**Background**

We sell field instruments from a catalogue to volunteer search teams, farms and roof inspectors. They ask for a small quadcopter with a thermal camera, which one person can carry to a site and fly to find people, animals or hot spots. Many of them are learners, so it will be crashed now and then. It is a middle-priced product: cost matters, but not ahead of flying time.

**Goals**

- Hover for 40 minutes on one battery.
- Show a standing person at 400 m in the thermal picture.
- In one flight, look at the horizon while flying ahead at 10 m/s, and straight down while hovering.
- Take off from and land on flat, firm ground or short grass without harm to the camera.
- Let the user change the battery by hand, without tools.

**Constraints**

- Ready to fly, it fits a case 450 mm square and 160 mm high inside, whichever way the propellers stand.
- Take-off mass is at most 1.4 kg.
- It flies in dry weather. The battery is carried and changed in the open, and must stand a shower.
- In a crash the battery must keep its cells in place and apart under a shock of 300 g.
- It works with the handsets and screens that our customers own: control at 868 MHz, picture at 5.8 GHz.
- Its settings are reached through a USB-C socket without opening the aircraft.
- We expect to sell 1,000 a year.

**Design reasoning**

**Forty minutes sets the rotor and the battery**

I start with a mass of 1,330 g, of which about 50 g is leads and solder: a weight of 13.0 N. The case allows 450 mm over the rotor discs. Four 8 inch propellers (203 mm) on a 344 mm diagonal take 446 mm and leave 40 mm between neighbouring discs.

Their discs cover 0.1295 m², so the ideal hover power is 13.0 × √(13.0 / (2 × 1.225 × 0.1295)) = 83 W. With propeller, motor and electronics losses I allow 175 W. Five inch propellers would raise the ideal power by 203/127, or 60%, and bring the flight down to about 26 minutes. Seven inch ones on shorter arms would save 25 g, but still take 175 × 203 / 178 × (1,305 / 1,330)^1.5 = 194 W and end the flight after 37 minutes.

Forty minutes at 175 W is 117 Wh. A 21700 cell of 3.6 V and 5.5 Ah holds 19.8 Wh, so I need 5.9 cells and take six in series: 21.6 V and 119 Wh. Twelve cells would add 420 g and break the mass limit.

**Motors with room for gusts**

In hover each shaft takes about 31 W at 7,500 rpm, or 0.039 N m. The controller holds the rotors to 14,000 rpm. There each gives its full thrust of 11 N, 3.4 times the hover thrust, and needs about 0.13 N m; 12 N would need 0.144 and pass the motor's rating. The bought 2807 outrunner gives 0.14 N m rated and 0.28 peak, and drives its propeller directly. At rated torque it draws 0.14 / 0.0073 = 19 A. Four then draw at most 76 A from the battery, just inside the cells' 80 A; each speed controller channel carries 45 A.

**Where battery and camera go**

The height limit decides this. The battery case is 55 mm high. The camera's swinging mount below the nose needs the plate about 70 mm up. A battery above the flight electronics would then bring the aircraft to 73 + 40 + 55 = 168 mm, which is too tall. A camera under a belly battery would be taller still.

So the battery hangs under the plate between two short legs, and the camera hangs ahead of the front leg. There it sees both forwards and down. The canopy then tops out at 143 mm. The discs reach in to 20 mm from the centreline beside the tall nose, so the canopy is slim there, about 17 mm to each side.

**One tilt axis, and a lens close to the ground**

The aircraft yaws to look aside, so I leave out pan and roll. The price is a picture that rolls with the aircraft. At 10 m/s I expect a nose-down lean of under 10°, so the camera tilts from 15° up to 90° down.

The tilt axis is 36 mm above the ground. The lens rim swings at 31 mm, so it clears flat ground by only 5 mm at its lowest, or 4 mm with the lens focused fully out. Legs 17 mm longer would fill the case and still leave a lowered lens in the grass, so the controller parks the camera level below 2 m and in automatic landings. Level, the housing clears by 15 mm.

The camera weighs about 63 g. Even 20 mm out of balance it needs 0.012 N m, against the servo's 0.07 rated and 0.22 stalled. The servo holds only under power. A steel sleeve in a slot of the yoke stops the camera a degree past each software limit.

The yoke hangs on four silicone balls. At 3 N/mm each along their axis and 0.1 kg, that gives √(12,000 / 0.1) / 2π = 55 Hz, well below the rotors' 125 Hz in hover. Two pins catch the gimbal if a ball tears.

**A picture at 400 m**

A 640 × 512 uncooled core sits behind a 15 mm f/1.2 pair of germanium lenses. With 12 µm pixels, which the order states, one pixel covers 0.32 m at 400 m, and a person stands five or six pixels tall. That should show a person but does not identify one.

**Arms from sheet**

Four 6 mm arms are clamped between a 2.5 mm bottom plate and a 2.5 mm brace plate. At the outer clamping screw, 129 mm from the motor, full thrust bends a section 10.8 mm wide: 11 × 129 / (10.8 × 6² / 6) = 22 MPa, or some 45 MPa at the hole's edge, where stress about doubles. Phenolic laminate stands about 100 MPa.

Carbon laminate would be stiffer, but it costs more and screens radio signals. The phenolic arm gives way by about 11 × 122³ / (3 × 7,000 × 252) = 3.8 mm at full thrust, before slot and holes are counted. That stays open: the arm's natural frequency must be worked out before release, and if flight tuning can't cope with it, the arm must be thicker.

**Processes for a thousand a year**

Plates, arms and decks are routed, so a change costs no tooling. Covers, legs, yoke and battery case are moulded; aluminium moulds suit 1,000 to 4,000 pieces. This asks for thin, even walls and draft, and for edges that lean 3° where mould halves shut on each other.

- ASA for canopy, arm covers and camera housing: it stands sunlight and lets radio through.
- PA6 for the arm trays, and PA6 with 30% glass for legs and yoke, which carry load.
- Flame-retardant PC-ABS for the battery case and cell holders.
- Turned aluminium for lens barrel, lock ring, pivot bush and propeller sleeves.

Motors, propellers, servo, thermal core, radios, speed controller, cells and their protection board are bought. The flight controller is our own board.

**A battery for learners**

Each bank of three cells sits in two holders, with an insulating film between the banks. The block weighs about 475 g, so 300 g of shock drives it endways with 0.475 × 300 × 9.81 = 1,400 N. Four ribs on each end wall meet this at an estimated 21 MPa. The bending of the 1.2 mm wall behind them, and shocks from other sides, have still to be worked out.

The lid is welded on, the floor is closed, and membranes cover the lid's vents. Two hook-and-loop straps and one XT90 plug hold and connect the battery.

**Leads**

Three wires run to each motor under its arm cover. The battery leads hang in a free loop behind the rear leg, so the plug can be pulled 20 mm aft. The camera's lead leaves the housing near the tilt axis, where it moves least. Plugs on the flight controller are keyed, and sockets of one size share a safe pin-out.

**Assembly and service**

1. The plate lies on its eight screws; arms and brace plate drop over them.
2. Legs, standoffs, tail mount, trays and motors follow, then the electronics and antennas.
3. The gimbal is built and focused on the bench, then buttoned onto the front leg.
4. Arm covers and canopy go on, then the battery, and the propellers last.

With the battery out, five screws from below free the canopy. The USB-C socket faces down under the tail.

**Check against the brief**

- 40 minutes: not shown, and still to be tested. Even on paper it takes emptying the battery, and the controller lands on a low cell first. 119 Wh at 175 W is just under 41 minutes, so a landing with more than 2% of the charge left comes too soon.
- Person at 400 m: to be tested.
- Horizon at 10 m/s, and straight down: the 15° and 90° limits allow it; the lean is to be tested.
- Landing: met on flat ground, by 15 mm with the camera parked. If it fails to park, 4 to 5 mm is left at rest, but 10° nose down the axis is only 36 cos 10° − 29 sin 10° = 30 mm up and the lens can strike: it needs a guard or longer legs. Short grass is to be tested: it can brush the housing and the lens, and may call for the same change.
- Battery change by hand: met, with two straps and one plug.
- Case: met, 446 mm square and 143 mm high.
- Mass: not shown. The estimate of 1,330 g is only 70 g under the limit of 1,400 g, so the first aircraft must be weighed.
- Dry weather: met. Intake and tail vents are open, so rain must keep it down.
- Battery in a shower, and 300 g shock: to be tested.
- 868 MHz, 5.8 GHz and USB-C: fitted; the link with customers' sets is to be tested.
- 1,000 a year: met by the chosen processes.
- Middle price: not costed.

**Forty minutes with no reserve**

The case has no room for larger propellers on these arms, and on shorter ones they would strike the canopy's nose. To land after forty minutes with charge in hand, the aircraft needs less mass or fuller cells. That has still to be worked out, and the model doesn't have it. Before release the aircraft must have hovered for 40 minutes on one battery.

design.py (build123d, millimetres) builds the pieces and their assembly, and ends with product, the parts list, where each made piece names the folder of its shop programs. Its other words: bodies: what moves as one, the first standing still; joins: how the copies of a body hold; joints: a tree, each at 0 in the pose drawn; cables: drawn only; order: each copy with the way it comes from, and how far; show: about six seconds of the product at work; yearly: how many are made in a year; spec: the ratings, loads, sizes and flows of such a product; drives: what moves each axis; tools: tool points with their payload; balances: it walks, flies, swims or balances. Part 1 of 4:

FILE: design.py
"""Quadcopter with a tilting thermal camera. Nose toward -Y, the aircraft's left toward +X."""
import functools
import math

from build123d import *


# ---------------------------------------------------------------- layout
MOTOR_RADIUS = 172                      # square X, 344 across the diagonal
ARM_ANGLES = (-45, -135, 135, 45)       # front left, front right, rear right, rear left
BLADE_ANGLES = (51, 119, 41, 130)
PLATE_Z, PLATE_T = 70.5, 2.5
FLOOR_Z = PLATE_Z + PLATE_T             # top of the bottom plate
TILT_Y, TILT_Z = -107, 36               # the lens clears the ground by 5 at its lowest, and is parked level for landing
TILT_UP, TILT_DOWN = 15, 90
DRAFT, FINE_DRAFT = 1, 0.6
SHUT_DRAFT = 3                          # of open ends and notches, beside which the mould's halves shut on each other
M3_HOLE, INSERT_HOLE, PILOT, TAPPING_HOLE, COUNTERSINK = 3.2, 4, 1.7, 2.4, 6.72
PILOT_MOUTH = 1.9                       # of the deep, tapered pilot holes
WELL = (6.8, 4.6)                       # outside and bore of a well for a tapping screw's head

# ---------------------------------------------------------------- frame
ARM_W, ARM_T, ARM_ROOT, ARM_FLARE = 14, 6, 4, 145
STACK_PITCH = 30.5                      # standard flight stack, M3
ARM_BOLTS = (STACK_PITCH / math.sqrt(2), 43)    # radii of the stack screw and the outer screw
COVER_SCREWS = (72, 135)
ARM_SLOT = (96, 36, 6)                  # lightening slot: middle, length, width
MOTOR_PCD, SHAFT_CLEARANCE = 19, 8      # four M3 on a 19 mm circle
POD = [(MOTOR_RADIUS, 0, 15.5), (MOTOR_RADIUS + 7, 0, 13)]
POD_WALL, POD_H, POD_START, POD_PLAY = 1.7, 10, 162, 0.3
MOTOR_Z = FLOOR_Z + ARM_T
BRACE_T, BRACE_REACH, BRACE_WAIST = 2.5, 49, 30
EAR_REACH, COVER_W = 50, 19
GUSSET = (18, 57)                       # where the web beside each ear runs into the plate
PLATE_EDGE = [(17.5, -84), (22.5, -30), (22.5, 30), (18, 86), (14.5, 99), (9.5, 136)]
SHOULDER_X = 38
STRAP_YS, STRAP_W, STRAP_T, STRAP_LAP = (-57, 54), 20, 1.2, 4.5
STRAP_SLOT_X, STRAP_SLOT = 14, (3, 23)  # for 20 mm webbing
CAMERA_WAY_Y, CAMERA_WAY = -76.2, (12, 7, 2)        # openings for the leads, which pass their GH plugs: width, length, radius
LEAD_WAY_Y, LEAD_WAY = 98.5, (14, 15, 2.5)
USB_Y, USB_SLOT, USB_PITCH = 111, (9.4, 3.7), 17    # for a USB-C socket and its two M2 screws
LINING_T, LINING_LIP = 1, 1             # of the grommets in those openings
STANDOFF_FLATS = 5
STANDOFF_D = STANDOFF_FLATS * 2 / math.sqrt(3)
DECK_YS, DECK_POSTS, DECK_PITCH = (-53, 57), (35, 15), (24, 40)
DECK_SIZE, DECK_T, MODULE_PITCH = (30, 47), 1.5, 20                 # 20 mm module pattern, M2
CANOPY_SCREWS = [(x, y) for x in (-30.5, 30.5) for y in (-6.5, 6.5)] + [(0, 121)]
TAIL_SCREW_Y = 130

# ---------------------------------------------------------------- canopy, z = 0 on the bottom plate
CANOPY_WALL, CANOPY_DRAFT, CROWN = 1.2, 1.5, 0.05
CANOPY_ROWS = [  # y, half width at the rim, height, shoulder radius
    (-104, 17.3, 44, 2), (-88, 17.8, 60, 2.5), (-72, 19, 67.5, 3.5), (-56, 20.5, 70, 5), (-40, 22, 68.5, 7),
    (-24, 23.5, 63.5, 9), (-8, 24.5, 56, 10), (8, 24.5, 48, 10), (24, 23.5, 42, 10), (40, 22, 38, 9),
    (56, 20.5, 35, 8), (72, 19.5, 32.5, 7), (88, 18, 29.5, 6), (104, 16, 24.5, 5), (120, 14, 18, 4),
    (136, 12, 11, 3.5), (152, 10, 3.5, 3), (168, 8.5, -4, 3)]
NOSE = [(-84, 0), (-87, 30), (-96, 58)]         # arc of the intake face: y, z
TAIL_RIM = [(100, 0), (128, -3.5), (148, -10)]     # the rim droops behind the plate
TAIL_END = (150, 10)
SHOULDER_HALF, SHOULDER_H, SHOULDER_ROOF, SHOULDER_LEAN = 17, 21, 38, 14
SHOULDER_EDGE, SHOULDER_BLEND = 2.5, 6
TAIL_VENT = [(105, 2), (132, -1), (131, 7), (104, 16)]
ARM_GATE_W, ARM_GATE_PLAY = 20.4, 0.25  # openings for the arm covers: width at the rim, room over the hump
CANOPY_BOSS_D = 7
GRILLE_T, GRILLE_FACE, GRILLE_EDGE = 3, 1.2, 0.8    # its face stops on the canopy's edge
GRILLE_FOOT = 0.6                       # its foot, which carries the gate's vestige, stands clear of the plate
GRILLE_SPIGOT = [(16.7, -1), (14.8, 51.5)]      # half width, z; 0.2 clear in the canopy's mouth
GRILLE_SLOTS = [(4, 17, 12, 12), (20, 33, 12, 12.5), (36, 49, 12.5, 14)]    # from z, to z, half widths there
VANE = (1.6, 4)                         # thickness and depth of the vanes behind the bars

# ---------------------------------------------------------------- arm covers, x along the arm, z = 0 on the bottom plate
COVER_WALL, COVER_EDGE = 1.2, 2.2
COVER_ROOT, COVER_END, COVER_H = 32, 154, 11
HUMP_END, HUMP_FOOT, HUMP_H, HUMP_EDGE = 50, 72, 18.5, 5
COVER_NOTCH = (147, 6.5)                # where the side walls step over the arm's flare, and how high
TRAY_T = 3
COVER_BOSS_D, BOSS_PLAY = 4.6, 0.6
TRAY_FLOOR, MOTOR_SEAT = 1.2, (9.2, 6.2, 2)     # seat of a motor screw: boss, counterbore, thickness
LIMITER_D = 4.6                         # a steel sleeve in each seat takes the screw's preload, so that none passes through nylon

# ---------------------------------------------------------------- legs, y = 0 on the outer face
FRONT_LEG_Y, REAR_LEG_Y = -78, 89
LEG_WALL, LEG_FLANGE, LEG_EDGE = 1.6, 2.5, 2.5
LEG = [(-31.8, 3, 3), (31.8, 3, 3), (28.8, PLATE_Z - 5.3, 5), (-28.8, PLATE_Z - 5.3, 5)]
LEG_BAY = [(x, z - 20 * (z < 10), r) for x, z, r in LEG]       # open at the bottom
LEG_CHEEK, LEG_SEAT_W = 2.2, 36
FRONT_CHEEK, REAR_CHEEK = (10, 7, 6), (23, 10, 5)   # depth at the top, half way down and at the foot
LEG_ROOT, BRACE_ROOT = 0.6, 0.8         # radii inside the wall, and at the roots of flange and ribs
FRONT_FLANGE = (54, 4.4)                # width and thickness
LEG_TONGUE, LEG_INSERT_Y = [(12.8, 10), (12.5, 18), (5.5, 38.5)], 34    # half width, y: it runs aft inside the strap to a third screw
LEG_PEGS, LEG_PEG = (10, 20), (3, 2.2)  # y of the two pegs that locate a leg in the plate; diameter, height
GUIDE_X, GUIDE_RIB, GUIDE_RAMP = 23, (1.6, 5.5), (6, 22)    # ribs that lead the battery past the dampers: thickness, depth; z of the ramp
FOOT_X, FOOT_ARCH = 22, 2
PLUG_ARCH = (30, 59)
FRONT_WINDOW = (22, 10, 40)             # width, from z, to z
CABLE_GATE = (15, 57, 6.7)              # width, sill and depth of the way for the camera's leads

# ---------------------------------------------------------------- battery
BATTERY_Y, BATTERY_SEAM, BATTERY_TOP, BATTERY_BOTTOM = 5.5, 55, 65, 10
BATTERY_W, BATTERY_L, BATTERY_CORNER, BATTERY_EDGE, BATTERY_WALL = 62, 154, 7.5, 6, 1.2
TONGUE_L, TONGUE_W = 2, 1.3
WELD_RIDGE, RIDGE_FOOT, RIDGE_SLOPE = 0.4, 0.6, 30      # energy director on the tub's rim; the lid is drawn standing on it, and the weld sinks it by that height
BATTERY_VENTS, BATTERY_VENT = [(x, y) for x in (-16, 16) for y in (-26, 26)], (14, 2, 6)    # pairs of slots in the lid only: length, width, pitch
MEMBRANE = (14, 20, 0.3)                # over each pair: it breathes, sheds water, and a cell's gas blows it off
CELL_D, CELL_L = 21.6, 70.3             # 21700 cell at its largest
CELL_X, UPPER_Z, LOWER_Z = 16.5, 49.5, 24   # the holders stay 1.2 under the welded lid
CELL_SPOTS = [(-CELL_X, UPPER_Z), (0, LOWER_Z), (CELL_X, UPPER_Z)]
STRIP_W, STRIP_T, STRIP_LAP = 10, 0.5, 4            # copper links and tabs, 5 mm2; how far they run past a cell's axis
TAB_KNEE, TAB_REACH = 12, 21            # a tab steps away from its cell and stands out past it
HOLDER_BORE, HOLDER_WALL, HOLDER_WEB, HOLDER_W = 21.75, 1.2, 1.5, 6     # a cup for each end of each cell
LIP_T, LIP_WINDOW, STRIP_WAY = 1.2, 16, 12          # the cups' floors stop the cells, and the strips lie 0.7 deep between them
HOLDER_ROOT = 0.6                       # radius of its inside corners, which clears the cells' rolled edges
HOLDER_EAR, HOLDER_TIES = (29.6, 3), (18, 57)       # ears against the tub's sides: reach, length; z of the cross webs
FOOT_RELIEF = (2.5, 0.8)                # clears the round between the tub's floor and ends
SEPARATOR_T, SEPARATOR_WINDOW = 0.5, (9, 36, 55)    # film between the banks; the leads' way through it: width, from z, to z
CELL_START = SEPARATOR_T / 2 + LIP_T    # from the middle of the pack
CELL_END = CELL_START + CELL_L
# A shock of 300 g drives the block against one end's four ribs with 1,400 N, or 21 MPa.
END_RIB_XS, END_RIB_T, END_RIB_PLAY, END_RIB_LEAD = (-25, -7.5, 7.5, 25), 0.9, 0.15, 2
RIB_DRAFT = 0.5
BMS_X, BMS_SIZE, BMS_PLAY = 22, (67, 20), 0.1       # the protection board slides into slots in the holders' legs
SENSE_POLES, SENSE_AT = 9, (-21, -2.5)  # its JST GH socket for seven cell taps and the thermistor: y, z on the board
CELL_PAD, CELL_PAD_Y = (44, 20, 5), 50  # the welded lid squeezes it to 3.1 on the upper cells
XT90 = (10, 21)                         # section of an XT90 plug
XT90_PITCH, XT90_PIN, XT90_NOSE, XT90_HOOD, XT90_KEY = 11, 4.5, 10, 24, 2
XT90_Z = BATTERY_SEAM - XT90[1] / 2
SOCKET_HEADROOM, SOCKET_LAP = 1.8, 3    # the lid's notch and the socket's flanges above the seam
SOCKET_FLANGE_W = 13.4                  # covers the tub's notch, and slides down between its two middle ribs
PIGTAIL_R, PIGTAIL_YS = 14, (97, 101.6, 104.7)      # the plug's free loop: radius; y of the plus, minus and signal lead
PAD_T = 8                               # the straps squeeze it to 5.5

# ---------------------------------------------------------------- gimbal, about the tilt axis
CAMERA = [(-20.2, -18, 2.5), (20.2, -18, 2.5), (20.2, 27, 2.5), (14, 38.5, 2.5), (-14, 38.5, 2.5), (-20.2, 27, 2.5)]     # x, z, r
CAMERA_FACE, CAMERA_SEAM, CAMERA_BACK, CAMERA_WALL = -13, -7, 12, 1.3
BROW, NAPE, HEEL, RIM_BEVEL = 3, 9, 6, 0.7      # bevels of the front top, rear top and rear bottom edges, and of the shell's rim
LID_EDGE = 0.8
CAMERA_ROOT, BOSS_ROOT = 0.65, 0.5      # radii inside shell and lid: between walls, and at the roots of bosses
LID_LAP, LID_PLAY = 1.5, 0.15
LID_GATE_PLAY = 0.55                    # under the lid, where the gate's vestige stands
CAMERA_SCREWS = [(-15.5, -11), (15.5, -11), (-14.5, 21), (14.5, 21)]
LID_VENTS = (6, -15, 3.4, 1.4)          # count, lowest z, pitch, height
CORE_W, CORE_FRONT, CORE_PITCH = 21, -9.5, 15       # 21 mm thermal core, M2
VIDEO_SCREWS, VIDEO_Y = [(-5.5, 27), (5.5, 27)], 4.5
LENS_FRONT, LENS_RING_D, LENS_RING_L, LENS_NECK_D, LENS_EDGE = -28.5, 26, 5.5, 22, 1
LOCK_RING_D, LOCK_RING_L, LOCK_RING_EDGE = 23, 6.5, 0.3
FOCUS_TRAVEL = 1                        # the barrel is focused on its thread, up to 1 each way, and the ring locks it against the core
LENS_THREAD, LENS_THREAD_L, LENS_RELIEF = (18, 0.5), 5, 1.2     # M18 x 0.5 lens mount
LENS_MOUTH, LENS_STOP, LENS_DEPTH = 17, 13, 2.5
LENS_BREAK = 0.2                        # chamfer on the barrel's shoulders and grooves
LENS_GROOVES, LENS_GROOVE, LENS_LAND = (1.6, 3.3), (0.8, 0.5), 0.5      # the ring's grooves: places, width and depth; land of the stop
# Two germanium menisci (n = 4) make a 15 mm f/1.2 objective, whose focus lies 24 behind the front vertex, on the detector.
FRONT_LENS = (14, 12.8, 20, 23.7, 3)    # diameter, clear diameter, radius of the convex front, of the concave back, thickness at the middle
REAR_LENS = (15, 13.8, 13, 15, 3)
REAR_LENS_Y, DETECTOR_Y, LENS_PLAY = -7.5, -2.5, 0.05           # the rear lens's seat; the floor of the core's bore
BEARING = (8, 16, 5)                    # 688-2RS; its outer face lies open to the weather
BEARING_X, BUSH_FLANGE, BUSH_SPIGOT = 24.8, (11, 1), 0.8
YOKE_LEFT, YOKE_RIGHT = (23.7, 26.2), (-28, -31)    # inner and outer face of each arm
ARM_BACK, YOKE_TOP, YOKE_LOW = 27, 35, 7.5      # the arms end 2 short of the leg
YOKE_BACK, YOKE_T, BRIDGE_LOW = 25, 2, -5.5     # the bridge between them
HOOD = [(YOKE_BACK, 31), (18, YOKE_TOP), (18, 32.8), (YOKE_BACK - YOKE_T, 29.8)]     # y, z; it slopes away 2 under the plate's nose
LEFT_ARM = [(0, 0, 14), (ARM_BACK - 3, YOKE_LOW + 1, 3), (ARM_BACK - 3, YOKE_TOP - 3, 3), (18, YOKE_TOP - 3, 3)]       # y, z, r
SERVO_BOX = [(-20, -8, 5), (4, -8, 5), (21, 5, 5), (21, 14.5, 5), (5, 33, 5), (-27.5, 20.5, 5)]
SERVO_COVER_X, PIVOT_COVER_X, GIMBAL_WALL = -54, 32, 1.2
SERVO_COVER_SCREWS, PIVOT_COVER_SCREWS = [(-10, 8), (3, 30)], [(12, 13), (19.5, 25)]
SERVO_ANGLE, SERVO_SEAT, SERVO_FLANGE = 35, -33.3, 2
SERVO_BODY, SERVO_OFFSET, SERVO_PITCH = (22.8, 12.2, 22.5), 5.6, 28    # micro servo
HORN, HORN_X, HORN_T = [(0, 0, 3.5), (15, 0, 2.3)], -22.6, 1.8
HORN_ANGLE, HORN_SCREWS, HORN_PLAY = 90, (10.5, 15), 0.12           # its pocket pilots it, and two screws clamp it to the shell
STOP_RADIUS, STOP_ANGLE, STOP_SLOT_W = 23, 90, 4.2
STOP_BOSS_X, STOP_SLEEVE = -26.2, (3.5, 2.3, 5)     # the stop is a sleeve on a screw: outside, bore, length
BEARING_SEAT = BEARING[1] - 0.04        # bored after moulding, for a press fit
SERVO_LEAD, SERVO_LEAD_WAY = (17.6, 18.6), (7, 5.6)     # passes the servo's plug, 5 x 4.15
# Four hollow balls of 3 N/mm along and 1 N/mm across hang the 0.1 kg gimbal at 55 and 32 Hz, against the rotors' 125 Hz.
DAMPERS = [(x, z) for z in (-1, 23) for x in (-17.5, 17.5)]
DAMPER_BALL, DAMPER_WALL, DAMPER_HOLE, DAMPER_FLANGE = 8.5, 1, 5, (7, 1)
DAMPER_GAP = FRONT_LEG_Y - TILT_Y - YOKE_BACK
DAMPER_L = 2 * DAMPER_FLANGE[1] + LEG_WALL + DAMPER_GAP + YOKE_T
PIN_SHANK, PIN_BARB, PIN_SLACK = 2.2, (3, 0.7), 0.8     # anti-drop pin; it hangs slack until a ball tears
PIN_HEAD, PIN_WASHER = (7, 0.8), (8, 2.3, 0.8)          # neither passes the 5 mm holes of yoke and leg
FINGERS, FINGER_ROOTS, FINGER_SLIT = 6, 6.6, 0.3        # the washer's spring fingers: count, circle of their roots, gap
FINGER_T, FINGER_RISE = 0.4, 0.9        # they form a cone that points away from the leg
GROMMET_D, GROMMET_HOLE = 6.4, 4.2

# ---------------------------------------------------------------- motors and propellers, z = 0 on the arm
BELL_D, RING_Z, BELL_TOP, SPOKES = 35.4, (9, 24.5), 28.5, 18
SCALLOP_R, SCALLOP_DEPTH = 2.5, 1.4     # the windows between the spokes run out round in the bell's rim
STATOR_D, STATOR_Z, TEETH, POLES = 28, (14, 21), 12, 14     # 2807 size
MOTOR_BEARING_ZS = (3, 18)              # 5 x 11 x 5
SHAFT_D, SHAFT_TOP = 5, 48.5            # the thread passes right through the nut's nylon ring
SHAFT_COLLAR = (6.8, 23.1, 25)           # diameter, from z, to z; the nut clamps bell and propeller against it
HUB_D, HUB_T, HUB_EDGE = 12.5, 5, 0.8   # 5 mm bore for an M5 propeller shaft
SLEEVE = (6.5, 5.1, 7.5)                # outside, bore, length: the bright neck under the nut, which lets it clamp
SLEEVE_FOOT = (8.5, 1)                  # spreads the nut's 900 N over the hub at 25 MPa
NUT_Z, NUT_H = BELL_TOP + HUB_T + SLEEVE[2], 7
BLADE = [  # radius, chord, pitch angle, thickness, sweep
    (4.5, 7, 20, 3, 0), (9, 9.5, 27, 2.6, 0), (15, 15, 31, 2.2, 0), (24, 20, 29, 2.1, 0), (38, 23.5, 25, 2.1, 0),
    (54, 23, 19, 1.9, 0), (71, 19, 15, 1.6, 0), (84.5, 13.5, 12, 1.3, 0.6), (95, 8, 11, 0.9, 1.7), (101.5, 2.9, 10, 0.6, 2.9)]

# ---------------------------------------------------------------- electronics and tail
NUT_T, STACK_GROMMET, BOARD_T = 2.4, 8, 1.6
STACK_Z = MOTOR_Z + BRACE_T + NUT_T
ESC_Z = STACK_Z + (STACK_GROMMET - BOARD_T) / 2
FC_Z = ESC_Z + STACK_GROMMET
ESC_SIZE, FC_SIZE, FC_CORNER = (41, 42), (38, 52), 3
SOCKETS = {"battery": (5.5, 15.3, 2), "servo": (-5.5, -22.5, 3), "receiver": (-12.3, 22.5, 4), "USB": (-5.5, 15.3, 4), "camera": (6.1, -22.5, 5), "video": (12.7, 22.5, 5),
           "GNSS": (0, -15.3, 6), "ESC": (0, 22.5, 8)}      # upright JST GH sockets: x, y, poles; those of one size have one pin-out
SOCKET_H, SOCKET_FLOOR, PLUG_TOP = 4, 1.6, 7.3      # JST GH
POWER_WIRE, PHASE_WIRE, BUNDLE = 4.5, 2.1, 2.4      # 12 AWG, 18 AWG, and the room for the camera's or the servo's lead in its tie
POWER_Z, SIGNAL_TIE_Z = FLOOR_Z + 8, FLOOR_Z + 15
VTX_SIZE, VTX_BASE, VTX_FINS, FAN = 26, 3.5, 2.5, (20, 5)
PLUG_PITCH, SIGNAL_WIRE = 1.25, 0.8     # JST GH, 28 AWG
DECK_ZS = [FLOOR_Z + post for post in DECK_POSTS]
TAPE_T = 1
TAIL_W, TAIL_T, TONGUE_TIP = 12, 2.5, TAIL_SCREW_Y - 4.5
SMA_AT, SMA_DROOP, SMA_HOLE = (153, FLOOR_Z - 7.5), 25, 6.5    # SMA bulkhead jack, 1/4-36
JACK_TAIL = 6
DIPOLE_AT, DIPOLE_SPAN, DIPOLE_HUB = (155.5, FLOOR_Z + 4), 164, 5
ANTENNA_BEND, ANTENNA_TWIST = (12, 65, 13), -20     # radius, angle and straight run of the stem; its turn about the plug
TAIL_LIP, CLIP_GRIP = (1.7, 1.6), 0.3     # the clip squeezes the dipole's soft hub
DIPOLE_CLIP, COAX_DROOP, COAX_SLOT = 1.5, 25, 1.6
CLIP_W, CLIP_TIE_X = 20, 8              # a cable tie round each end keeps the clip shut
TIE_W, TIE_T = 2.5, 0.9

LOW = (Align.CENTER, Align.CENTER, Align.MIN)
HIGH = (Align.CENTER, Align.CENTER, Align.MAX)
sin, cos, tan = (lambda a, f=f: f(math.radians(a)) for f in (math.sin, math.cos, math.tan))


def across(y):
    """The plane at y with x across and z up; its normal points forward."""
    return Plane.XZ.offset(-y)


def side(x):
    """The plane at x with y along and z up; its normal points to the aircraft's left."""
    return Plane.YZ.offset(x)


def polar(radius, angle):
    return radius * cos(angle), radius * sin(angle)


def both_sides(points):
    return [*points, *((-x, y) for x, y in reversed(points))]


def belt(circles, inset=0.0):
    """The outline drawn tight round circles (x, y, r), which are listed anticlockwise."""
    rims = [(Vector(x, y), r - inset) for x, y, r in circles]
    pairs = list(zip(rims, rims[1:] + rims[:1]))
    normals = [math.degrees(math.atan2((b - a).Y, (b - a).X) - math.acos((ra - rb) / (b - a).length)) for (a, ra), (b, rb) in pairs]
    with BuildSketch() as outline:
        with BuildLine():
            for k, ((a, ra), (b, rb)) in enumerate(pairs):
                CenterArc(a, ra, normals[k - 1], (normals[k] - normals[k - 1]) % 360)
                Line(a + polar(ra, normals[k]), b + polar(rb, normals[k]))
        make_face()
    return outline.face()


def cup(circles, plane, depth, edge, inset=0.0, way=1):
    """A drafted block on a plane, its far edge rounded; with an inset, the room inside it."""
    normal = plane.z_dir * way
    face = plane * belt(circles, inset)
    with BuildPart() as block:
        extrude(face if way > 0 else -face, amount=depth - inset, taper=DRAFT)
        if edge > inset:
            fillet(block.faces().sort_by(Axis(plane.origin, normal))[-1].edges(), edge - inset)
    return block.part


def post(plane, spots, diameter, length, draft=FINE_DRAFT):
    """Round posts that stand on a plane at the given spots; a negative length goes the other way, a negative draft widens."""
    far = diameter / 2 - abs(length) * tan(draft)
    with BuildPart() as posts:
        with Locations(plane):
            with Locations(*spots):
                turn = (0, 0, 0) if length > 0 else (180, 0, 0)
                if draft:
                    Cone(diameter / 2, far, abs(length), rotation=turn, align=LOW)
                else:
                    Cylinder(diameter / 2, abs(length), rotation=turn, align=LOW)
    return posts.part


def turned(profile):
    """A solid of revolution about Z from points (radius, z)."""
    with BuildPart() as round_piece:
        with BuildSketch(Plane.XZ):
            with BuildLine():
                Polyline(*profile, close=True)
            make_face()
        revolve(axis=Axis.Z)
    return round_piece.part


def prism(points, plane, reach):
    """A polygon drawn on a plane, run out to both sides of it."""
    with BuildPart() as block:
        with BuildSketch(plane):
            with BuildLine():
                Polyline(*points, close=True)
            make_face()
        extrude(amount=reach, both=True)
    return block.part


def inside_corners(part):
    """The sharp edges at which two faces of a piece form a hollow."""
    faces = {}
    for face in part.faces():
        for edge in face.edges():
            faces.setdefault(edge, []).append(face)
    steps = {edge: pair[0].normal_at(edge @ 0.5) - pair[-1].normal_at(edge @ 0.5) for edge, pair in faces.items()}
    return [edge for edge, step in steps.items() if step.length > 0.5 and part.is_inside(edge @ 0.5 + step * 0.02)]


ARM_SCREW_SPOTS = [polar(r, a) for r in ARM_BOLTS for a in ARM_ANGLES]
STACK_SPOTS = ARM_SCREW_SPOTS[:4]
DECK_SPOTS = [(i * DECK_PITCH[0] / 2, j * DECK_PITCH[1] / 2) for j in (-1, 1) for i in (-1, 1)]
POST_SPOTS = [(x, deck + y) for deck in DECK_YS for x, y in DECK_SPOTS]
MOTOR_SPOTS = [polar(MOTOR_PCD / 2, 45 + 90 * k) for k in range(4)]
MODULE_SPOTS = [(i * MODULE_PITCH / 2, j * MODULE_PITCH / 2) for j in (-1, 1) for i in (-1, 1)]
CORE_SPOTS = [(i * CORE_PITCH / 2, j * CORE_PITCH / 2) for j in (-1, 1) for i in (-1, 1)]
SERVO_SPOTS = [polar(SERVO_OFFSET + i * SERVO_PITCH / 2, SERVO_ANGLE) for i in (-1, 1)]
HORN_SPOTS = [polar(r, HORN_ANGLE) for r in HORN_SCREWS]
PEG_SPOTS = [(0, y) for peg in LEG_PEGS for y in (FRONT_LEG_Y + peg, REAR_LEG_Y - peg)]
TONGUE_SPOT = (0, FRONT_LEG_Y + LEG_INSERT_Y)
USB_SPOTS = [(i * USB_PITCH / 2, 0) for i in (-1, 1)]


# ================================================================ frame
def opening(width, length, radius, grow=0.0):
    with BuildSketch() as outline:
        RectangleRounded(width + 2 * grow, length + 2 * grow, radius + grow)
    return outline.face()


def make_bottom_plate():
    ear_x, ear_y = ((EAR_REACH + way * COVER_W / 2) / math.sqrt(2) for way in (-1, 1))
    with BuildPart() as plate:
        with BuildSketch() as outline:
            Polygon(*both_sides(PLATE_EDGE), align=None)
            Rectangle(2 * SHOULDER_X, 2 * (SHOULDER_X - COVER_W / math.sqrt(2)) + 2)
            for angle in ARM_ANGLES[:2]:
                Rectangle(2 * EAR_REACH, COVER_W, rotation=angle)
            Polygon(*both_sides([(GUSSET[0], -GUSSET[1]), (ear_x, -ear_y), (ear_x, ear_y), GUSSET]), align=None)
            fillet(outline.vertices(), 2)
        extrude(amount=PLATE_T)
        with BuildSketch():
            with Locations(*((i * STRAP_SLOT_X, y) for y in STRAP_YS for i in (-1, 1))):
                SlotOverall(STRAP_SLOT[1], STRAP_SLOT[0], rotation=90)
            for y, way in ((CAMERA_WAY_Y, CAMERA_WAY), (LEAD_WAY_Y, LEAD_WAY)):
                with Locations((0, y)):
                    add(opening(*way))
            with Locations((0, USB_Y)):
                SlotOverall(*USB_SLOT)
        extrude(amount=PLATE_T, mode=Mode.SUBTRACT)
        with Locations(*ARM_SCREW_SPOTS, *POST_SPOTS, *CANOPY_SCREWS, *PEG_SPOTS, TONGUE_SPOT, (0, TAIL_SCREW_Y)):
            Hole(M3_HOLE / 2)
        with Locations(*((x, USB_Y) for x, _ in USB_SPOTS)):
            Hole(2.2 / 2)
    return plate.part


def make_brace_plate():
    with BuildPart() as plate:
        with BuildSketch() as outline:
            Rectangle(BRACE_WAIST, BRACE_WAIST)
            for angle in ARM_ANGLES[:2]:
                Rectangle(2 * BRACE_REACH, ARM_W, rotation=angle)
            fillet(outline.vertices(), 4)
            Circle(7, mode=Mode.SUBTRACT)
        extrude(amount=BRACE_T)
        with Locations(*ARM_SCREW_SPOTS):
            Hole(M3_HOLE / 2)
    return plate.part


def make_deck():
    with BuildPart() as deck:
        with BuildSketch():
            RectangleRounded(*DECK_SIZE, 3)
            with GridLocations(0, 32, 1, 2):
                SlotOverall(12, 6, mode=Mode.SUBTRACT)
        extrude(amount=DECK_T)
        with Locations(*DECK_SPOTS):
            Hole(M3_HOLE / 2)
        with Locations(*MODULE_SPOTS):
            Hole(2.2 / 2)
    return deck.part


def paddle(root, width, inset):
    """The plan of an arm or its tray: a strip from root that flares into the motor pod."""
    x, _, radius = POD[0]
    reach = math.hypot(x - ARM_FLARE, width / 2)
    flare = math.degrees(math.asin((radius - inset) / reach) - math.atan2(width / 2, x - ARM_FLARE))
    nose = math.degrees(math.acos((radius - POD[1][2]) / (POD[1][0] - x)))
    on = lambda k, angle: Vector(POD[k][0], 0) + polar(POD[k][2] - inset, angle)
    with BuildSketch() as plan:
        with BuildLine():
            Polyline((root, 0), (root, width / 2), (ARM_FLARE, width / 2), on(0, 90 + flare))
            ThreePointArc(on(0, 90 + flare), on(0, 90), on(0, nose))
            Line(on(0, nose), on(1, nose))
            ThreePointArc(on(1, nose), on(1, nose / 2), on(1, 0))
            mirror(about=Plane.XZ)
        make_face()
        fillet([v for v in plan.vertices() if abs(v.X - ARM_FLARE) < 0.01], 20)
    return plan.face()


def make_arm():
    with BuildPart() as arm:
        with BuildSketch() as plan:
            add(paddle(ARM_ROOT, ARM_W, POD_WALL + POD_PLAY))
            chamfer(plan.vertices().filter_by(lambda v: abs(v.X - ARM_ROOT) < 0.01 and abs(v.Y) > 1), ARM_W / 2 - ARM_ROOT + 0.1)   # the four roots butt at these mitres
            with Locations((ARM_SLOT[0], 0)):
                SlotOverall(*ARM_SLOT[1:], mode=Mode.SUBTRACT)
        extrude(amount=ARM_T)
        with Locations(*((r, 0) for r in ARM_BOLTS), *((MOTOR_RADIUS + x, y) for x, y in MOTOR_SPOTS)):
            Hole(M3_HOLE / 2)
        with Locations(*((r, 0) for r in COVER_SCREWS)):
            Hole((COVER_BOSS_D + BOSS_PLAY) / 2)
        with Locations((MOTOR_RADIUS, 0)):
            Hole(SHAFT_CLEARANCE / 2)
    return arm.part


def make_arm_tray():
    boss, counterbore, seat = MOTOR_SEAT
    motor_spots, cover_spots = [(MOTOR_RADIUS + x, y) for x, y in MOTOR_SPOTS], [(r, 0) for r in COVER_SCREWS]
    with BuildPart() as tray:
        extrude(paddle(EAR_REACH + 0.3, COVER_W, 0), amount=-TRAY_T, dir=(0, 0, 1))
        fillet([e for e in tray.faces().sort_by(Axis.Z)[0].edges() if e.center().X > EAR_REACH + 1], 1.2)
        with BuildSketch():
            add(paddle(EAR_REACH + 2, COVER_W - 2 * POD_WALL, POD_WALL))
            for spots, diameter in ((motor_spots, boss), (cover_spots, COVER_BOSS_D + 1)):
                with Locations(*spots):
                    Circle(diameter / 2, mode=Mode.SUBTRACT)
        extrude(amount=TRAY_FLOOR - TRAY_T, dir=(0, 0, 1), mode=Mode.SUBTRACT)
        with BuildPart():       # the pod's wall round the motor
            lean = POD_H * tan(DRAFT)
            for foot, rim, mode in ((0, lean, Mode.ADD), (POD_WALL, POD_WALL - lean, Mode.SUBTRACT)):
                loft([Pos(0, 0, z) * paddle(EAR_REACH, COVER_W - 2 * inset, inset) for z, inset in ((0, foot), (POD_H, rim))], ruled=True, mode=mode)
            split(bisect_by=Plane((POD_START, 0, 0), z_dir=(cos(3), 0, -sin(3))))
        add(post(Plane.XY.offset(-seat), motor_spots, counterbore, -TRAY_T, 0), mode=Mode.SUBTRACT)
        with Locations(*motor_spots):
            Hole(LIMITER_D / 2)
        with Locations(*cover_spots):
            Hole(TAPPING_HOLE / 2)
    return tray.part


def cover_section(x, height, edge, inset, low, width=COVER_W, draft=DRAFT):
    half = width / 2 - inset
    with BuildSketch(Plane.YZ.offset(x)) as section:
        Polygon(*both_sides([(half - low * tan(draft), low), (half - height * tan(draft), height - inset)]), align=None)
        fillet(section.vertices().group_by(Axis.Y)[-1], edge - inset)
    return section.sketch


def cover_body(inset=0.0, low=0.0, past=0.0):
    """The arm cover as a solid: a hump over the arm's screw, which blends down into a flat run."""
    ramp = []
    for k in range(7):
        fall = (1 - cos(30 * k)) / 2
        ramp.append((HUMP_END + (HUMP_FOOT - HUMP_END) * k / 6 - inset * 0.2, HUMP_H + (COVER_H - HUMP_H) * fall, HUMP_EDGE + (COVER_EDGE - HUMP_EDGE) * fall))
    with BuildPart() as body:
        for rows in ([(COVER_ROOT - past, HUMP_H, HUMP_EDGE), ramp[0]], ramp, [ramp[-1], (COVER_END + past, COVER_H, COVER_EDGE)]):
            loft([cover_section(*row, inset, low) for row in rows], ruled=len(rows) == 2)
    return body.part


def cover_ends():
    """All that lies beyond the cover's root, and beyond its tip and the notch under it; these edges overhang."""
    (notch_x, notch_h), low, high, far = COVER_NOTCH, -1, 2 * HUMP_H, 20
    root, tip, notch = (COVER_ROOT, HUMP_H + 0.5, -1), (COVER_END, COVER_H + 0.5, 1), (notch_x, notch_h, 1)
    on = lambda x, top, way, z: (x + way * (z - top) * tan(SHUT_DRAFT), z)
    with BuildPart() as ends:
        add(prism([(COVER_ROOT - far, low), on(*root, low), on(*root, high), (COVER_ROOT - far, high)], Plane.XZ, 2 * COVER_W))
        add(prism([on(*notch, low), (COVER_END + far, low), (COVER_END + far, high), on(*tip, high), on(*tip, notch_h), COVER_NOTCH], Plane.XZ, 2 * COVER_W))
    return ends.part


def make_arm_cover():
    with BuildPart() as cover:
        add(cover_body())
        add(cover_body(COVER_WALL, -1, 1), mode=Mode.SUBTRACT)
        spots = [(r, 0) for r in COVER_SCREWS]
        add(post(Plane.XY, spots, COVER_BOSS_D, COVER_H - COVER_WALL / 2, -FINE_DRAFT))
        add(post(Plane.XY, spots, PILOT_MOUTH, COVER_H - COVER_WALL, DRAFT), mode=Mode.SUBTRACT)
        add(cover_ends(), mode=Mode.SUBTRACT)
    return cover.part


# ================================================================ canopy
def hull_section(y, half, height, radius, low):
    side = lambda z: half - z * tan(CANOPY_DRAFT)
    eave = height - CROWN * half
    with BuildSketch(across(y)) as section:
        with BuildLine():
            Polyline((side(eave), eave), (side(low), low), (-side(low), low), (-side(eave), eave))
            ThreePointArc((-side(eave), eave), (0, height), (side(eave), eave))
        make_face()
        fillet(section.vertices().group_by(Axis.Y)[-1], radius)
    return section.sketch


@functools.cache
def hull(inset=0.0):
    """The humped body, run out past nose, tail and rim; with an inset, the room inside it."""
    sections = []
    for k, (y, half, height, radius) in enumerate(CANOPY_ROWS):
        before, after = CANOPY_ROWS[max(k - 1, 0)], CANOPY_ROWS[min(k + 1, len(CANOPY_ROWS) - 1)]
        steep = math.hypot(1, (after[2] - before[2]) / (after[0] - before[0]))
        sections.append(hull_section(y, half - inset, height - inset * steep, max(radius - inset, 1), -14 - inset))
    with BuildPart() as body:
        loft(sections)
    return body.part


def shoulders(inset=0.0):
    """The wedge on each side between the front and the rear arm."""
    def plan(z):
        x = SHOULDER_X - inset - z * tan(2 * CANOPY_DRAFT)
        diagonal = SHOULDER_X + SHOULDER_HALF - (inset / cos(SHOULDER_LEAN) + z * tan(SHOULDER_LEAN)) * math.sqrt(2)
        with BuildSketch(Plane.XY.offset(z)) as section:
            Polygon(*both_sides([(12, 12 - diagonal), (x, x - diagonal), (x, diagonal - x), (12, diagonal - 12)]), align=None)
        return section.sketch
    eave = Vector(SHOULDER_X - 1, 0, SHOULDER_H - inset / cos(SHOULDER_ROOF))
    with BuildPart() as wedge:
        loft([plan(-8 - inset), plan(38 - inset)], ruled=True)
        for i in (-1, 1):
            split(bisect_by=Plane((i * eave.X, 0, eave.Z), z_dir=(i * sin(SHOULDER_ROOF), 0, cos(SHOULDER_ROOF))), keep=Keep.BOTTOM)
        fillet([e for e in wedge.edges() if abs(e.center().X) > 20 and e.center().Z > 0], SHOULDER_EDGE - inset)
    return wedge.part


@functools.cache
def canopy_body(inset=0.0):
    with BuildPart() as body:
        add(hull(inset))
        add(shoulders(inset))
        if not inset:
            fillet([e for e in body.edges(Select.NEW) if e.center().Z > 0], SHOULDER_BLEND)
    return body.part


def nose_block(back=0.0, seam=False):
    """All that lies ahead of the hollow intake face, or of that face moved back. The seam to the canopy runs out straight at its foot, so that it leans all the way."""
    arc = [Vector(y + back, z) for y, z in NOSE]
    if seam:
        hollow = Edge.make_three_point_arc(*arc)
        arc[0] = hollow.arc_center + polar(hollow.radius, SHUT_DRAFT)
    heel = arc[0] + polar(30, SHUT_DRAFT - 90)
    with BuildPart() as block:
        with BuildSketch(Plane.YZ):
            with BuildLine():
                ThreePointArc(*arc)
                Polyline(arc[-1], (-125, arc[-1].Y + 40), (-125, heel.Y), heel, arc[0])
            make_face()
        extrude(amount=60, both=True)
    return block.part


def under_rim():
    """All that lies under the canopy's rim and behind its tail."""
    with BuildPart() as block:
        with BuildSketch(Plane.YZ):
            with BuildLine():
                ThreePointArc(*TAIL_RIM)
                Polyline(TAIL_RIM[-1], TAIL_END, (190, TAIL_END[1]), (190, -35), (-125, -35), (-125, 0), TAIL_RIM[0])
            make_face()
        extrude(amount=60, both=True)
    return block.part


def arm_gates():
    """The four openings that trap the roots of the arm covers."""
    with BuildPart() as gates:
        for angle in ARM_ANGLES:
            extrude(Rot(0, 0, angle) * cover_section(COVER_ROOT - 8, HUMP_H + ARM_GATE_PLAY, HUMP_EDGE + ARM_GATE_PLAY, 0, -14, ARM_GATE_W, SHUT_DRAFT), amount=70, dir=(*polar(1, angle), 0))
    return gates.part


def tail_vent(side):
    with BuildPart() as vent:
        with BuildSketch(Plane.YZ.offset(side * 5)) as window:
            Polygon(*TAIL_VENT, align=None)
            fillet(window.vertices(), 1)
        extrude(amount=side * 60)
    return vent.part


@functools.cache
def canopy_room():
    """The hollow under the skin, with the five screw bosses standing in it."""
    with BuildPart() as room:
        add(canopy_body(CANOPY_WALL))
        for spots, height in ((CANOPY_SCREWS[:4], 32), (CANOPY_SCREWS[4:], 24)):
            with BuildPart(mode=Mode.SUBTRACT):
                add(post(Plane.XY, spots, CANOPY_BOSS_D, height, -FINE_DRAFT))
                add(post(Plane.XY, spots, INSERT_HOLE, 6, 0), mode=Mode.SUBTRACT)
                add(post(Plane.XY, spots, INSERT_HOLE - 0.4, height), mode=Mode.SUBTRACT)
    return room.part


@functools.cache
def make_canopy():
    with BuildPart() as canopy:
        add(canopy_body())
        add(canopy_room(), mode=Mode.SUBTRACT)
        for opening in (under_rim(), nose_block(GRILLE_FACE, seam=True), arm_gates(), tail_vent(1), tail_vent(-1)):
            add(opening, mode=Mode.SUBTRACT)
    return canopy.part


def make_intake_grille():
    with BuildPart() as grille:
        add(hull())
        add(nose_block(GRILLE_FACE, seam=True), mode=Mode.INTERSECT)
        with BuildPart():
            add(prism(both_sides(GRILLE_SPIGOT), across(NOSE[1][0]), 15))
            add(nose_block(GRILLE_T), mode=Mode.INTERSECT)
        add(nose_block(), mode=Mode.SUBTRACT)
        split(bisect_by=Plane.XY.offset(GRILLE_FOOT))
        face = grille.faces().filter_by(lambda f: f.normal_at().Y < -0.9).sort_by(SortBy.AREA)[-1]
        fillet([e for e in face.edges() if e.center().Z > 1], GRILLE_EDGE)
        with BuildSketch(across(-75)) as slots:
            for low, high, narrow, wide in GRILLE_SLOTS:
                Polygon(*both_sides([(narrow, low), (wide, high)]), align=None)
            fillet(slots.vertices(), 0.8)
        extrude(amount=30, mode=Mode.SUBTRACT)
        nose = Edge.make_three_point_arc(*NOSE)
        for below, above in zip(GRILLE_SLOTS, GRILLE_SLOTS[1:]):
            z = (below[1] + above[0]) / 2
            with BuildSketch(Plane((0, (nose @ (z / NOSE[-1][1])).X + 1.5, z), x_dir=(1, 0, 0), z_dir=(0, 1, 0))):
                Rectangle(2 * below[3], VANE[0])
            extrude(amount=VANE[1] + 1.5, taper=DRAFT)
    return grille.part


# ================================================================ legs and tail
def leg(cheek):
    """An end wall of the battery bay, with a flange under the plate and a cheek down to each foot."""
    top, middle, foot = cheek
    rim, knee = LEG_EDGE, PLATE_Z - 13
    with BuildPart() as body:
        add(cup(LEG, across(rim), rim + 0.01, rim - 0.2))
        extrude(-(across(rim) * belt(LEG)), amount=top - rim, taper=FINE_DRAFT)
        with BuildPart(mode=Mode.SUBTRACT) as bay:
            extrude(-(across(LEG_WALL) * belt(LEG_BAY, LEG_CHEEK)), amount=top, taper=-FINE_DRAFT)
            fillet(bay.faces().sort_by(Axis.Y)[0].edges(), LEG_ROOT)
        with BuildSketch(Plane.YZ):
            with BuildLine():
                ThreePointArc((top + 0.1, knee), (middle, knee / 2), (foot, -1))
                Polyline((foot, -1), (top + 5, -1), (top + 5, knee), (top + 0.1, knee))
            make_face()
        extrude(amount=40, both=True, mode=Mode.SUBTRACT)
        with BuildSketch(across(LEG_WALL + 0.2)):
            RectangleRounded(2 * FOOT_X, 2 * FOOT_ARCH, FOOT_ARCH - 0.5)
        extrude(amount=5, mode=Mode.SUBTRACT)
        with Locations((0, (top + rim) / 2, PLATE_Z)):
            Box(LEG_SEAT_W, top - rim, 1, align=HIGH)     # flat seat under the plate
    return body.part


def leg_seat(part, y):
    """Two screw holes through the flange, and two pegs with chamfered ends."""
    (diameter, height), pegs = LEG_PEG, [(0, peg) for peg in LEG_PEGS]
    with BuildPart() as seated:
        add(part)
        add(post(Plane.XY.offset(PLATE_Z), [(x, y) for x, _ in DECK_SPOTS[:2]], M3_HOLE, -5, 0), mode=Mode.SUBTRACT)
        add(post(Plane.XY.offset(PLATE_Z), pegs, diameter, height))
        chamfer(seated.edges().group_by(Axis.Z)[-1], 0.5)
    return seated.part


FRONT_LEG_SCREW = POST_SPOTS[0][1] - FRONT_LEG_Y
REAR_LEG_SCREW = REAR_LEG_Y - POST_SPOTS[-1][1]
LEG_DAMPERS = [(x, z + TILT_Z) for x, z in DAMPERS]


def cable_gate():
    width, sill, depth = CABLE_GATE
    with BuildPart() as gate:
        with BuildSketch(across(-1)):
            with Locations((0, sill + 10)):
                RectangleRounded(width, 20, 3)
        extrude(amount=-1 - depth, taper=SHUT_DRAFT)
    return gate.part


def make_front_leg():
    (width, low, high), (flange_w, flange_t), (rib_t, rib_depth) = FRONT_WINDOW, FRONT_FLANGE, GUIDE_RIB
    root, under = LEG_WALL - 0.2, PLATE_Z - flange_t
    with BuildPart() as braced:
        add(leg(FRONT_CHEEK))
        with BuildPart():       # the thick flange, and its tongue
            with BuildSketch(across(root)):
                with Locations((0, under)):
                    Rectangle(flange_w, 2 * flange_t, align=(Align.CENTER, Align.MIN))
            extrude(amount=root - LEG_TONGUE[-1][1], taper=FINE_DRAFT)
            add(prism(both_sides([(flange_w, 0), (flange_w, LEG_TONGUE[0][1]), *LEG_TONGUE]), Plane.XY.offset(under), flange_t - 1.5), mode=Mode.INTERSECT)
        add(prism(both_sides([(LEG_TONGUE[0][0], CABLE_GATE[2]), *LEG_TONGUE]), Plane.XY.offset(PLATE_Z - 1), 1))
        fillet([e for e in braced.edges() if (e.center() - (0, LEG_WALL, under)).length < 0.1], BRACE_ROOT)
        with BuildPart():       # the guide ribs
            with BuildSketch(Plane.XY.offset(GUIDE_RAMP[0] - 1)) as ribs:
                with Locations((-GUIDE_X, 0), (GUIDE_X, 0)):
                    Polygon(*both_sides([(rib_t * 1.5, root), (rib_t * 1.5, LEG_WALL), (rib_t / 2, LEG_WALL), (rib_t / 2 - (rib_depth - LEG_WALL) * tan(DRAFT), rib_depth)]), align=None)
                fillet([v for v in ribs.vertices() if abs(v.Y - LEG_WALL) < 0.01 and abs(abs(v.X) - GUIDE_X) < rib_t], BRACE_ROOT)
            extrude(amount=under + 2 - GUIDE_RAMP[0])
            add(prism([(LEG_WALL - 0.1, GUIDE_RAMP[0]), (rib_depth + 0.1, GUIDE_RAMP[1]), (rib_depth + 0.1, 0), (LEG_WALL - 0.1, 0)], Plane.YZ, 40), mode=Mode.SUBTRACT)
    with BuildPart() as front:
        add(leg_seat(braced.part, FRONT_LEG_SCREW))
        add(post(Plane.XY.offset(PLATE_Z), [(0, LEG_INSERT_Y)], INSERT_HOLE, -5, 0), mode=Mode.SUBTRACT)
        add(post(across(-1), LEG_DAMPERS, DAMPER_HOLE, -4, 0), mode=Mode.SUBTRACT)
        with BuildSketch(across(-1)):
            with Locations((0, (low + high) / 2)):
                RectangleRounded(width, high - low, 4)
        extrude(amount=-4, mode=Mode.SUBTRACT)
        add(cable_gate(), mode=Mode.SUBTRACT)
    return front.part


def make_rear_leg():
    with BuildPart() as rear:
        add(leg_seat(leg(REAR_CHEEK), REAR_LEG_SCREW))
        with BuildSketch(across(-1)):
            RectangleRounded(PLUG_ARCH[0], 2 * PLUG_ARCH[1], 8)
        extrude(amount=-4, mode=Mode.SUBTRACT)
    return rear.part


SMA_PLANE = Plane((0, *SMA_AT), x_dir=(1, 0, 0), z_dir=(0, cos(SMA_DROOP), -sin(SMA_DROOP)))
COAX_PLANE = Plane((1, *DIPOLE_AT), x_dir=(1, 0, 0), z_dir=(0, -cos(COAX_DROOP), -sin(COAX_DROOP)))

def tail_mount_blank():
    """A tongue under the plate, a bulkhead for the SMA jack and a clip for the dipole."""
    up = Vector(sin(SMA_DROOP), cos(SMA_DROOP))
    knee, foot, head = Vector(PLATE_EDGE[-1][1] + 1, PLATE_Z - TAIL_T / 2), Vector(SMA_AT) - up * 6.5, Vector(SMA_AT) + up * 8.5
    heel = foot + polar(13.5, 180 - SMA_DROOP)
    with BuildPart() as mount:
        with BuildSketch(Plane.YZ) as profile:
            for a, b in (((TAIL_SCREW_Y - 3, knee.Y), knee), (knee, heel), (heel, foot), (foot, head)):
                SlotCenterPoint((Vector(a) + b) / 2, b, TAIL_T)
            with Locations((TONGUE_TIP, knee.Y)):
                Rectangle(TAIL_T, TAIL_T, align=(Align.MIN, Align.CENTER))
        extrude(amount=TAIL_W / 2, both=True, taper=FINE_DRAFT)
        for way in (-1, 1):
            add(post(side(0), [DIPOLE_AT], DIPOLE_HUB + 2 * DIPOLE_CLIP, way * CLIP_W / 2))
            add(post(side(0), [DIPOLE_AT], DIPOLE_HUB - CLIP_GRIP, way * CLIP_W / 2, -FINE_DRAFT), mode=Mode.SUBTRACT)
        with BuildSketch(Plane.YZ):     # the clip's mouth
            with Locations(DIPOLE_AT):
                Rectangle(DIPOLE_HUB - CLIP_GRIP - 0.6, 6, rotation=-15, align=(Align.CENTER, Align.MIN))
        extrude(amount=CLIP_W / 2, both=True, taper=-FINE_DRAFT, mode=Mode.SUBTRACT)
        with BuildSketch(Plane.YZ):     # lip against the plate's end, so that the mount can't turn on its screw
            with Locations((PLATE_EDGE[-1][1] + 0.05, knee.Y)):
                Rectangle(TAIL_LIP[0], TAIL_T / 2 + TAIL_LIP[1], align=(Align.MIN, Align.MIN))
        extrude(amount=TAIL_W / 2, both=True, taper=FINE_DRAFT)
        with BuildSketch(side(0)):      # slot for the dipole's coaxial lead
            with Locations(DIPOLE_AT):
                Rectangle(DIPOLE_HUB, COAX_SLOT, rotation=COAX_DROOP, align=(Align.MAX, Align.CENTER))
        extrude(amount=TAIL_W, taper=-DRAFT, mode=Mode.SUBTRACT)
    return mount.part


def make_tail_mount():
    with BuildPart() as mount:
        add(tail_mount_blank())
        add(post(Plane.XY.offset(PLATE_Z + 1), [(0, TAIL_SCREW_Y)], M3_HOLE, -5, 0), mode=Mode.SUBTRACT)
        add(post(SMA_PLANE.offset(-2), [(0, 0)], SMA_HOLE, 4, 0), mode=Mode.SUBTRACT)
    return mount.part


# ================================================================ battery, z = 0 at the seam of its case
BATTERY_PLAN = [(i * (BATTERY_W / 2 - BATTERY_CORNER), j * (BATTERY_L / 2 - BATTERY_CORNER), BATTERY_CORNER) for i, j in ((-1, -1), (1, -1), (1, 1), (-1, 1))]


def tub_body(inset=0.0):
    return cup(BATTERY_PLAN, Plane.XY, BATTERY_SEAM - BATTERY_BOTTOM, BATTERY_EDGE, inset, -1)


LID_RIM = Plane.XY.offset(WELD_RIDGE)
BATTERY_FLOOR = BATTERY_BOTTOM + BATTERY_WALL


def battery_lid_body(inset=0.0):
    return cup(BATTERY_PLAN, LID_RIM, BATTERY_TOP - BATTERY_SEAM - WELD_RIDGE, BATTERY_EDGE, inset)


def socket_notch(root, mouth, draft):
    """The way for the socket's neck through the rear wall, which widens from its root to its mouth."""
    half, reach = XT90[0] / 2 + 0.05, 10
    return prism(both_sides([(half, root), (half + abs(mouth - root) * tan(draft), mouth)]), across(BATTERY_L / 2 - 2 * BATTERY_WALL + reach), reach)


def tub_notch():
    return socket_notch(-XT90[1], 1, SHUT_DRAFT)


def end_ribs():
    """Upright ribs on both end walls, against which the holders' cups stop, with a lead-in at the top."""
    top, depth = -0.5, BATTERY_SEAM - BATTERY_BOTTOM
    face = CELL_END + LIP_T + END_RIB_PLAY + (BATTERY_SEAM - LOWER_Z + CELL_D / 2) * tan(RIB_DRAFT)
    with BuildPart() as ribs:
        with BuildSketch(Plane.XY.offset(top)):
            with Locations(*((x, j * (face + 2.5)) for x in END_RIB_XS for j in (-1, 1))):
                Rectangle(END_RIB_T, 5)
        extrude(amount=-depth, taper=-RIB_DRAFT)
        add(prism(both_sides([(face - 0.5, top - END_RIB_LEAD - 1), (face + 2, top + 1)]), Plane.YZ, BATTERY_W), mode=Mode.SUBTRACT)
        add(tub_body(BATTERY_WALL / 2), mode=Mode.INTERSECT)
    return ribs.part


def make_battery_tub():
    land = (BATTERY_WALL - RIDGE_FOOT) / 2
    with BuildPart() as tub:
        add(tub_body())
        add(tub_body(BATTERY_WALL), mode=Mode.SUBTRACT)
        add(end_ribs())
        with BuildPart():       # the energy director
            extrude(belt(BATTERY_PLAN, land), amount=WELD_RIDGE, taper=RIDGE_SLOPE)
            extrude(belt(BATTERY_PLAN, land + RIDGE_FOOT), amount=WELD_RIDGE, taper=-RIDGE_SLOPE, mode=Mode.SUBTRACT)
        add(tub_notch(), mode=Mode.SUBTRACT)
    return tub.part


def lid_tongues(into_wall):
    thick, width, length = 1.4 + into_wall, BATTERY_W - 2 * BATTERY_WALL, BATTERY_L - 2 * BATTERY_WALL
    with BuildSketch() as tongues:
        with GridLocations(width + 2 * into_wall - thick, 72, 2, 2):
            Rectangle(thick, TONGUE_W)
        with GridLocations(26, length + 2 * into_wall - thick, 2, 2):
            Rectangle(TONGUE_W, thick)
    return tongues.sketch


def make_battery_lid():
    with BuildPart() as lid:
        add(battery_lid_body())
        add(battery_lid_body(BATTERY_WALL), mode=Mode.SUBTRACT)
        with BuildPart():       # ribs whose ends line the lid up with the tub for welding
            extrude(LID_RIM * lid_tongues(0.4), amount=BATTERY_TOP - BATTERY_SEAM, taper=-FINE_DRAFT)
            add(battery_lid_body(BATTERY_WALL / 2), mode=Mode.INTERSECT)
        extrude(LID_RIM * lid_tongues(-0.1), amount=-TONGUE_L - WELD_RIDGE)
        add(socket_notch(SOCKET_HEADROOM, -1, 2 * SHUT_DRAFT), mode=Mode.SUBTRACT)
        with BuildSketch():
            with Locations(*BATTERY_VENTS):
                with GridLocations(BATTERY_VENT[2], 0, 2, 1):
                    SlotOverall(*BATTERY_VENT[:2], rotation=90)
        extrude(amount=BATTERY_TOP, mode=Mode.SUBTRACT)
    return lid.part


HOLDER_MOUTH = Plane.XY.offset(-HOLDER_W)
BMS_Z = BATTERY_FLOOR + 0.5 + BMS_SIZE[1] / 2
SLOT_W, SLOT_TOP = BOARD_T + 2 * BMS_PLAY, BMS_Z + BMS_SIZE[1] / 2 + BMS_PLAY


def holder_hollows():
    """The bores for three cells, and a slot in each leg that is open at its foot."""
    depth = HOLDER_W - HOLDER_WALL
    with BuildPart() as hollows:
        add(post(Plane.XY, CELL_SPOTS, HOLDER_BORE, -HOLDER_W, -DRAFT))
        with BuildSketch(HOLDER_MOUTH):
            with Locations((-BMS_X, SLOT_TOP), (BMS_X, SLOT_TOP)):
                Rectangle(SLOT_W + 2 * depth * tan(FINE_DRAFT), SLOT_TOP - BATTERY_FLOOR + 1, align=(Align.CENTER, Align.MAX))
        extrude(amount=depth, taper=FINE_DRAFT)
    return hollows.part


def under_feet():
    """All that lies beyond the legs' feet, which lean and are relieved at their heels."""
    relief, lift = FOOT_RELIEF
    sole = [(BATTERY_FLOOR, -HOLDER_W), (BATTERY_FLOOR + (HOLDER_W - relief) * tan(SHUT_DRAFT), -relief), (BATTERY_FLOOR + lift, 0)]
    return prism([*sole, (BATTERY_FLOOR - 2, 0), (BATTERY_FLOOR - 2, -HOLDER_W)], Plane.YZ, BATTERY_W)


def make_cell_holder():
    """Three cups on webs and two legs; x across, y up from the floor of the aircraft, z = 0 at the cells' ends."""
    (low, high), (ear, ear_l) = HOLDER_TIES, HOLDER_EAR
    webs = [*zip(CELL_SPOTS, CELL_SPOTS[1:]), ((-CELL_X, high), (CELL_X, high)), ((-BMS_X, low), (BMS_X, low)), *(((x, SLOT_TOP), (x, UPPER_Z)) for x in (-BMS_X, BMS_X))]
    with BuildPart() as holder:
        add(post(HOLDER_MOUTH, CELL_SPOTS, HOLDER_BORE + 2 * (HOLDER_WALL + HOLDER_W * tan(DRAFT)), HOLDER_W + LIP_T, DRAFT))
        for a, b in webs:
            with BuildSketch(HOLDER_MOUTH):
                SlotCenterPoint((Vector(a) + b) / 2, b, HOLDER_WEB)
            extrude(amount=HOLDER_W, taper=DRAFT)
        with BuildSketch(HOLDER_MOUTH):     # legs
            with Locations((-BMS_X, BATTERY_FLOOR), (BMS_X, BATTERY_FLOOR)):
                Rectangle(SLOT_W + 2 * HOLDER_WALL, SLOT_TOP + HOLDER_WALL - BATTERY_FLOOR, align=(Align.CENTER, Align.MIN))
        extrude(amount=HOLDER_W, taper=FINE_DRAFT)
        fillet([e for e in inside_corners(holder.part) if e.bounding_box().size.Z > HOLDER_W / 2], HOLDER_ROOT)
        with BuildSketch() as ways:     # windows and ways for the strips
            with Locations(*CELL_SPOTS):
                Circle(LIP_WINDOW / 2)
            with Locations((0, LOWER_Z)):
                Rectangle(2 * CELL_X, STRIP_WAY)
            with Locations((-CELL_X, UPPER_Z), (CELL_X, UPPER_Z)):
                Rectangle(STRIP_WAY, CELL_D, align=(Align.CENTER, Align.MAX))
        extrude(amount=LIP_T, mode=Mode.SUBTRACT)
        add(under_feet(), mode=Mode.SUBTRACT)
        with BuildSketch(HOLDER_MOUTH):     # ears
            with Locations((1.5 - ear, UPPER_Z), (ear - 1.5, UPPER_Z)):
                RectangleRounded(3, 2, 0.8)
        extrude(amount=ear_l, taper=DRAFT)
        with BuildPart(mode=Mode.SUBTRACT) as hollows:      # cups and slots, rounded at their floors
            add(holder_hollows())
            fillet([e for e in hollows.edges() if e.length > HOLDER_W and e.center().Z > -HOLDER_W / 2], HOLDER_ROOT)
        with BuildPart(mode=Mode.SUBTRACT):                 # no round where a way leaves the cup no floor
            add(holder_hollows())
            extrude(ways.sketch, amount=-1, mode=Mode.INTERSECT)
    return holder.part


def elbow():
    """Corners (x, y, radius) of a link that runs from the lower cell round the socket to an upper one; its bend is the origin."""
    half, left, up = STRIP_W / 2, -CELL_X - STRIP_LAP, UPPER_Z - LOWER_Z + STRIP_LAP
    return [(left, -half, 2), (half, -half, 8), (half, up, 2), (-half, up, 2), (-half, half, 2), (left, half, 2)]


def separator_outline():
    """It covers all three cups and the links between them, and leaves the leads and the two bridging tabs free; the lower cell is the origin."""
    r, rise, (width, sill, top) = CELL_D / 2 + 0.7, UPPER_Z - LOWER_Z, SEPARATOR_WINDOW
    x, w, sill, top, knee = CELL_X + r, width / 2, sill - LOWER_Z, top - LOWER_Z, rise - TAB_KNEE + 1.5
    return [(-x, -r, 12), (r - 1, -r, 8), (r - 1, sill, 4), (-w, sill, 2), (-w, top, 2), (w, top, 2), (w, knee, 2), (x, knee, 5), (x, rise + r, 10), (-x, rise + r, 10)]


def pad_outline(width, length, radius=2):
    return [(i * width / 2, j * length / 2, radius) for i, j in ((-1, -1), (1, -1), (1, 1), (-1, 1))]


def flat(corners, thickness):
    with BuildPart() as sheet:
        with BuildSketch() as outline:
            Polygon(*(corner[:2] for corner in corners), align=None)
            for x, y, radius in corners:
                fillet(outline.vertices().sort_by_distance((x, y))[0], radius)
        extrude(amount=thickness)
    return sheet.part


def make_cell_link():
    return flat(elbow(), STRIP_T)


def make_bank_separator():
    return flat(separator_outline(), SEPARATOR_T)


def make_cell_pad():
    return flat(pad_outline(*CELL_PAD[:2]), CELL_PAD[2])


PAD_CROSS, PAD_CORNER = [(16, 76), (48, 18)], 3


def make_battery_pad():
    with BuildPart() as pad:
        with BuildSketch() as cross:
            for size in PAD_CROSS:
                Rectangle(*size)
            fillet(cross.vertices(), PAD_CORNER)
        extrude(amount=PAD_T)
    return pad.part


TAPE, TAPE_CORNER = (18, 12), 2


def make_module_pad():
    with BuildPart() as pad:
        with BuildSketch():
            RectangleRounded(*TAPE, TAPE_CORNER)
        extrude(amount=TAPE_T)
    return pad.part


# ================================================================ gimbal
def bevel(y, z, run, rise, inset):
    """All that lies beyond a bevel across the camera's corner at y, z; run and rise go from the corner into the housing."""
    a, b = Vector(y + run, z), Vector(y, z + rise)
    way = (b - a).normalized()
    out = Vector(-rise * math.copysign(1, run * rise), -run * math.copysign(1, run * rise)).normalized()
    a, b = a - out * inset - way * 6, b - out * inset + way * 6
    return prism([a, b, b + out * 15, a + out * 15], Plane.YZ, 40)


CAMERA_TOP, CAMERA_BOTTOM = CAMERA[3][1] + CAMERA[3][2], CAMERA[0][1] - CAMERA[0][2]
CAMERA_SIDE, LID_INSET = CAMERA[1][0] + CAMERA[1][2], CAMERA_WALL + LID_PLAY
LID_BOTTOM = CAMERA_BOTTOM + CAMERA_WALL + LID_GATE_PLAY
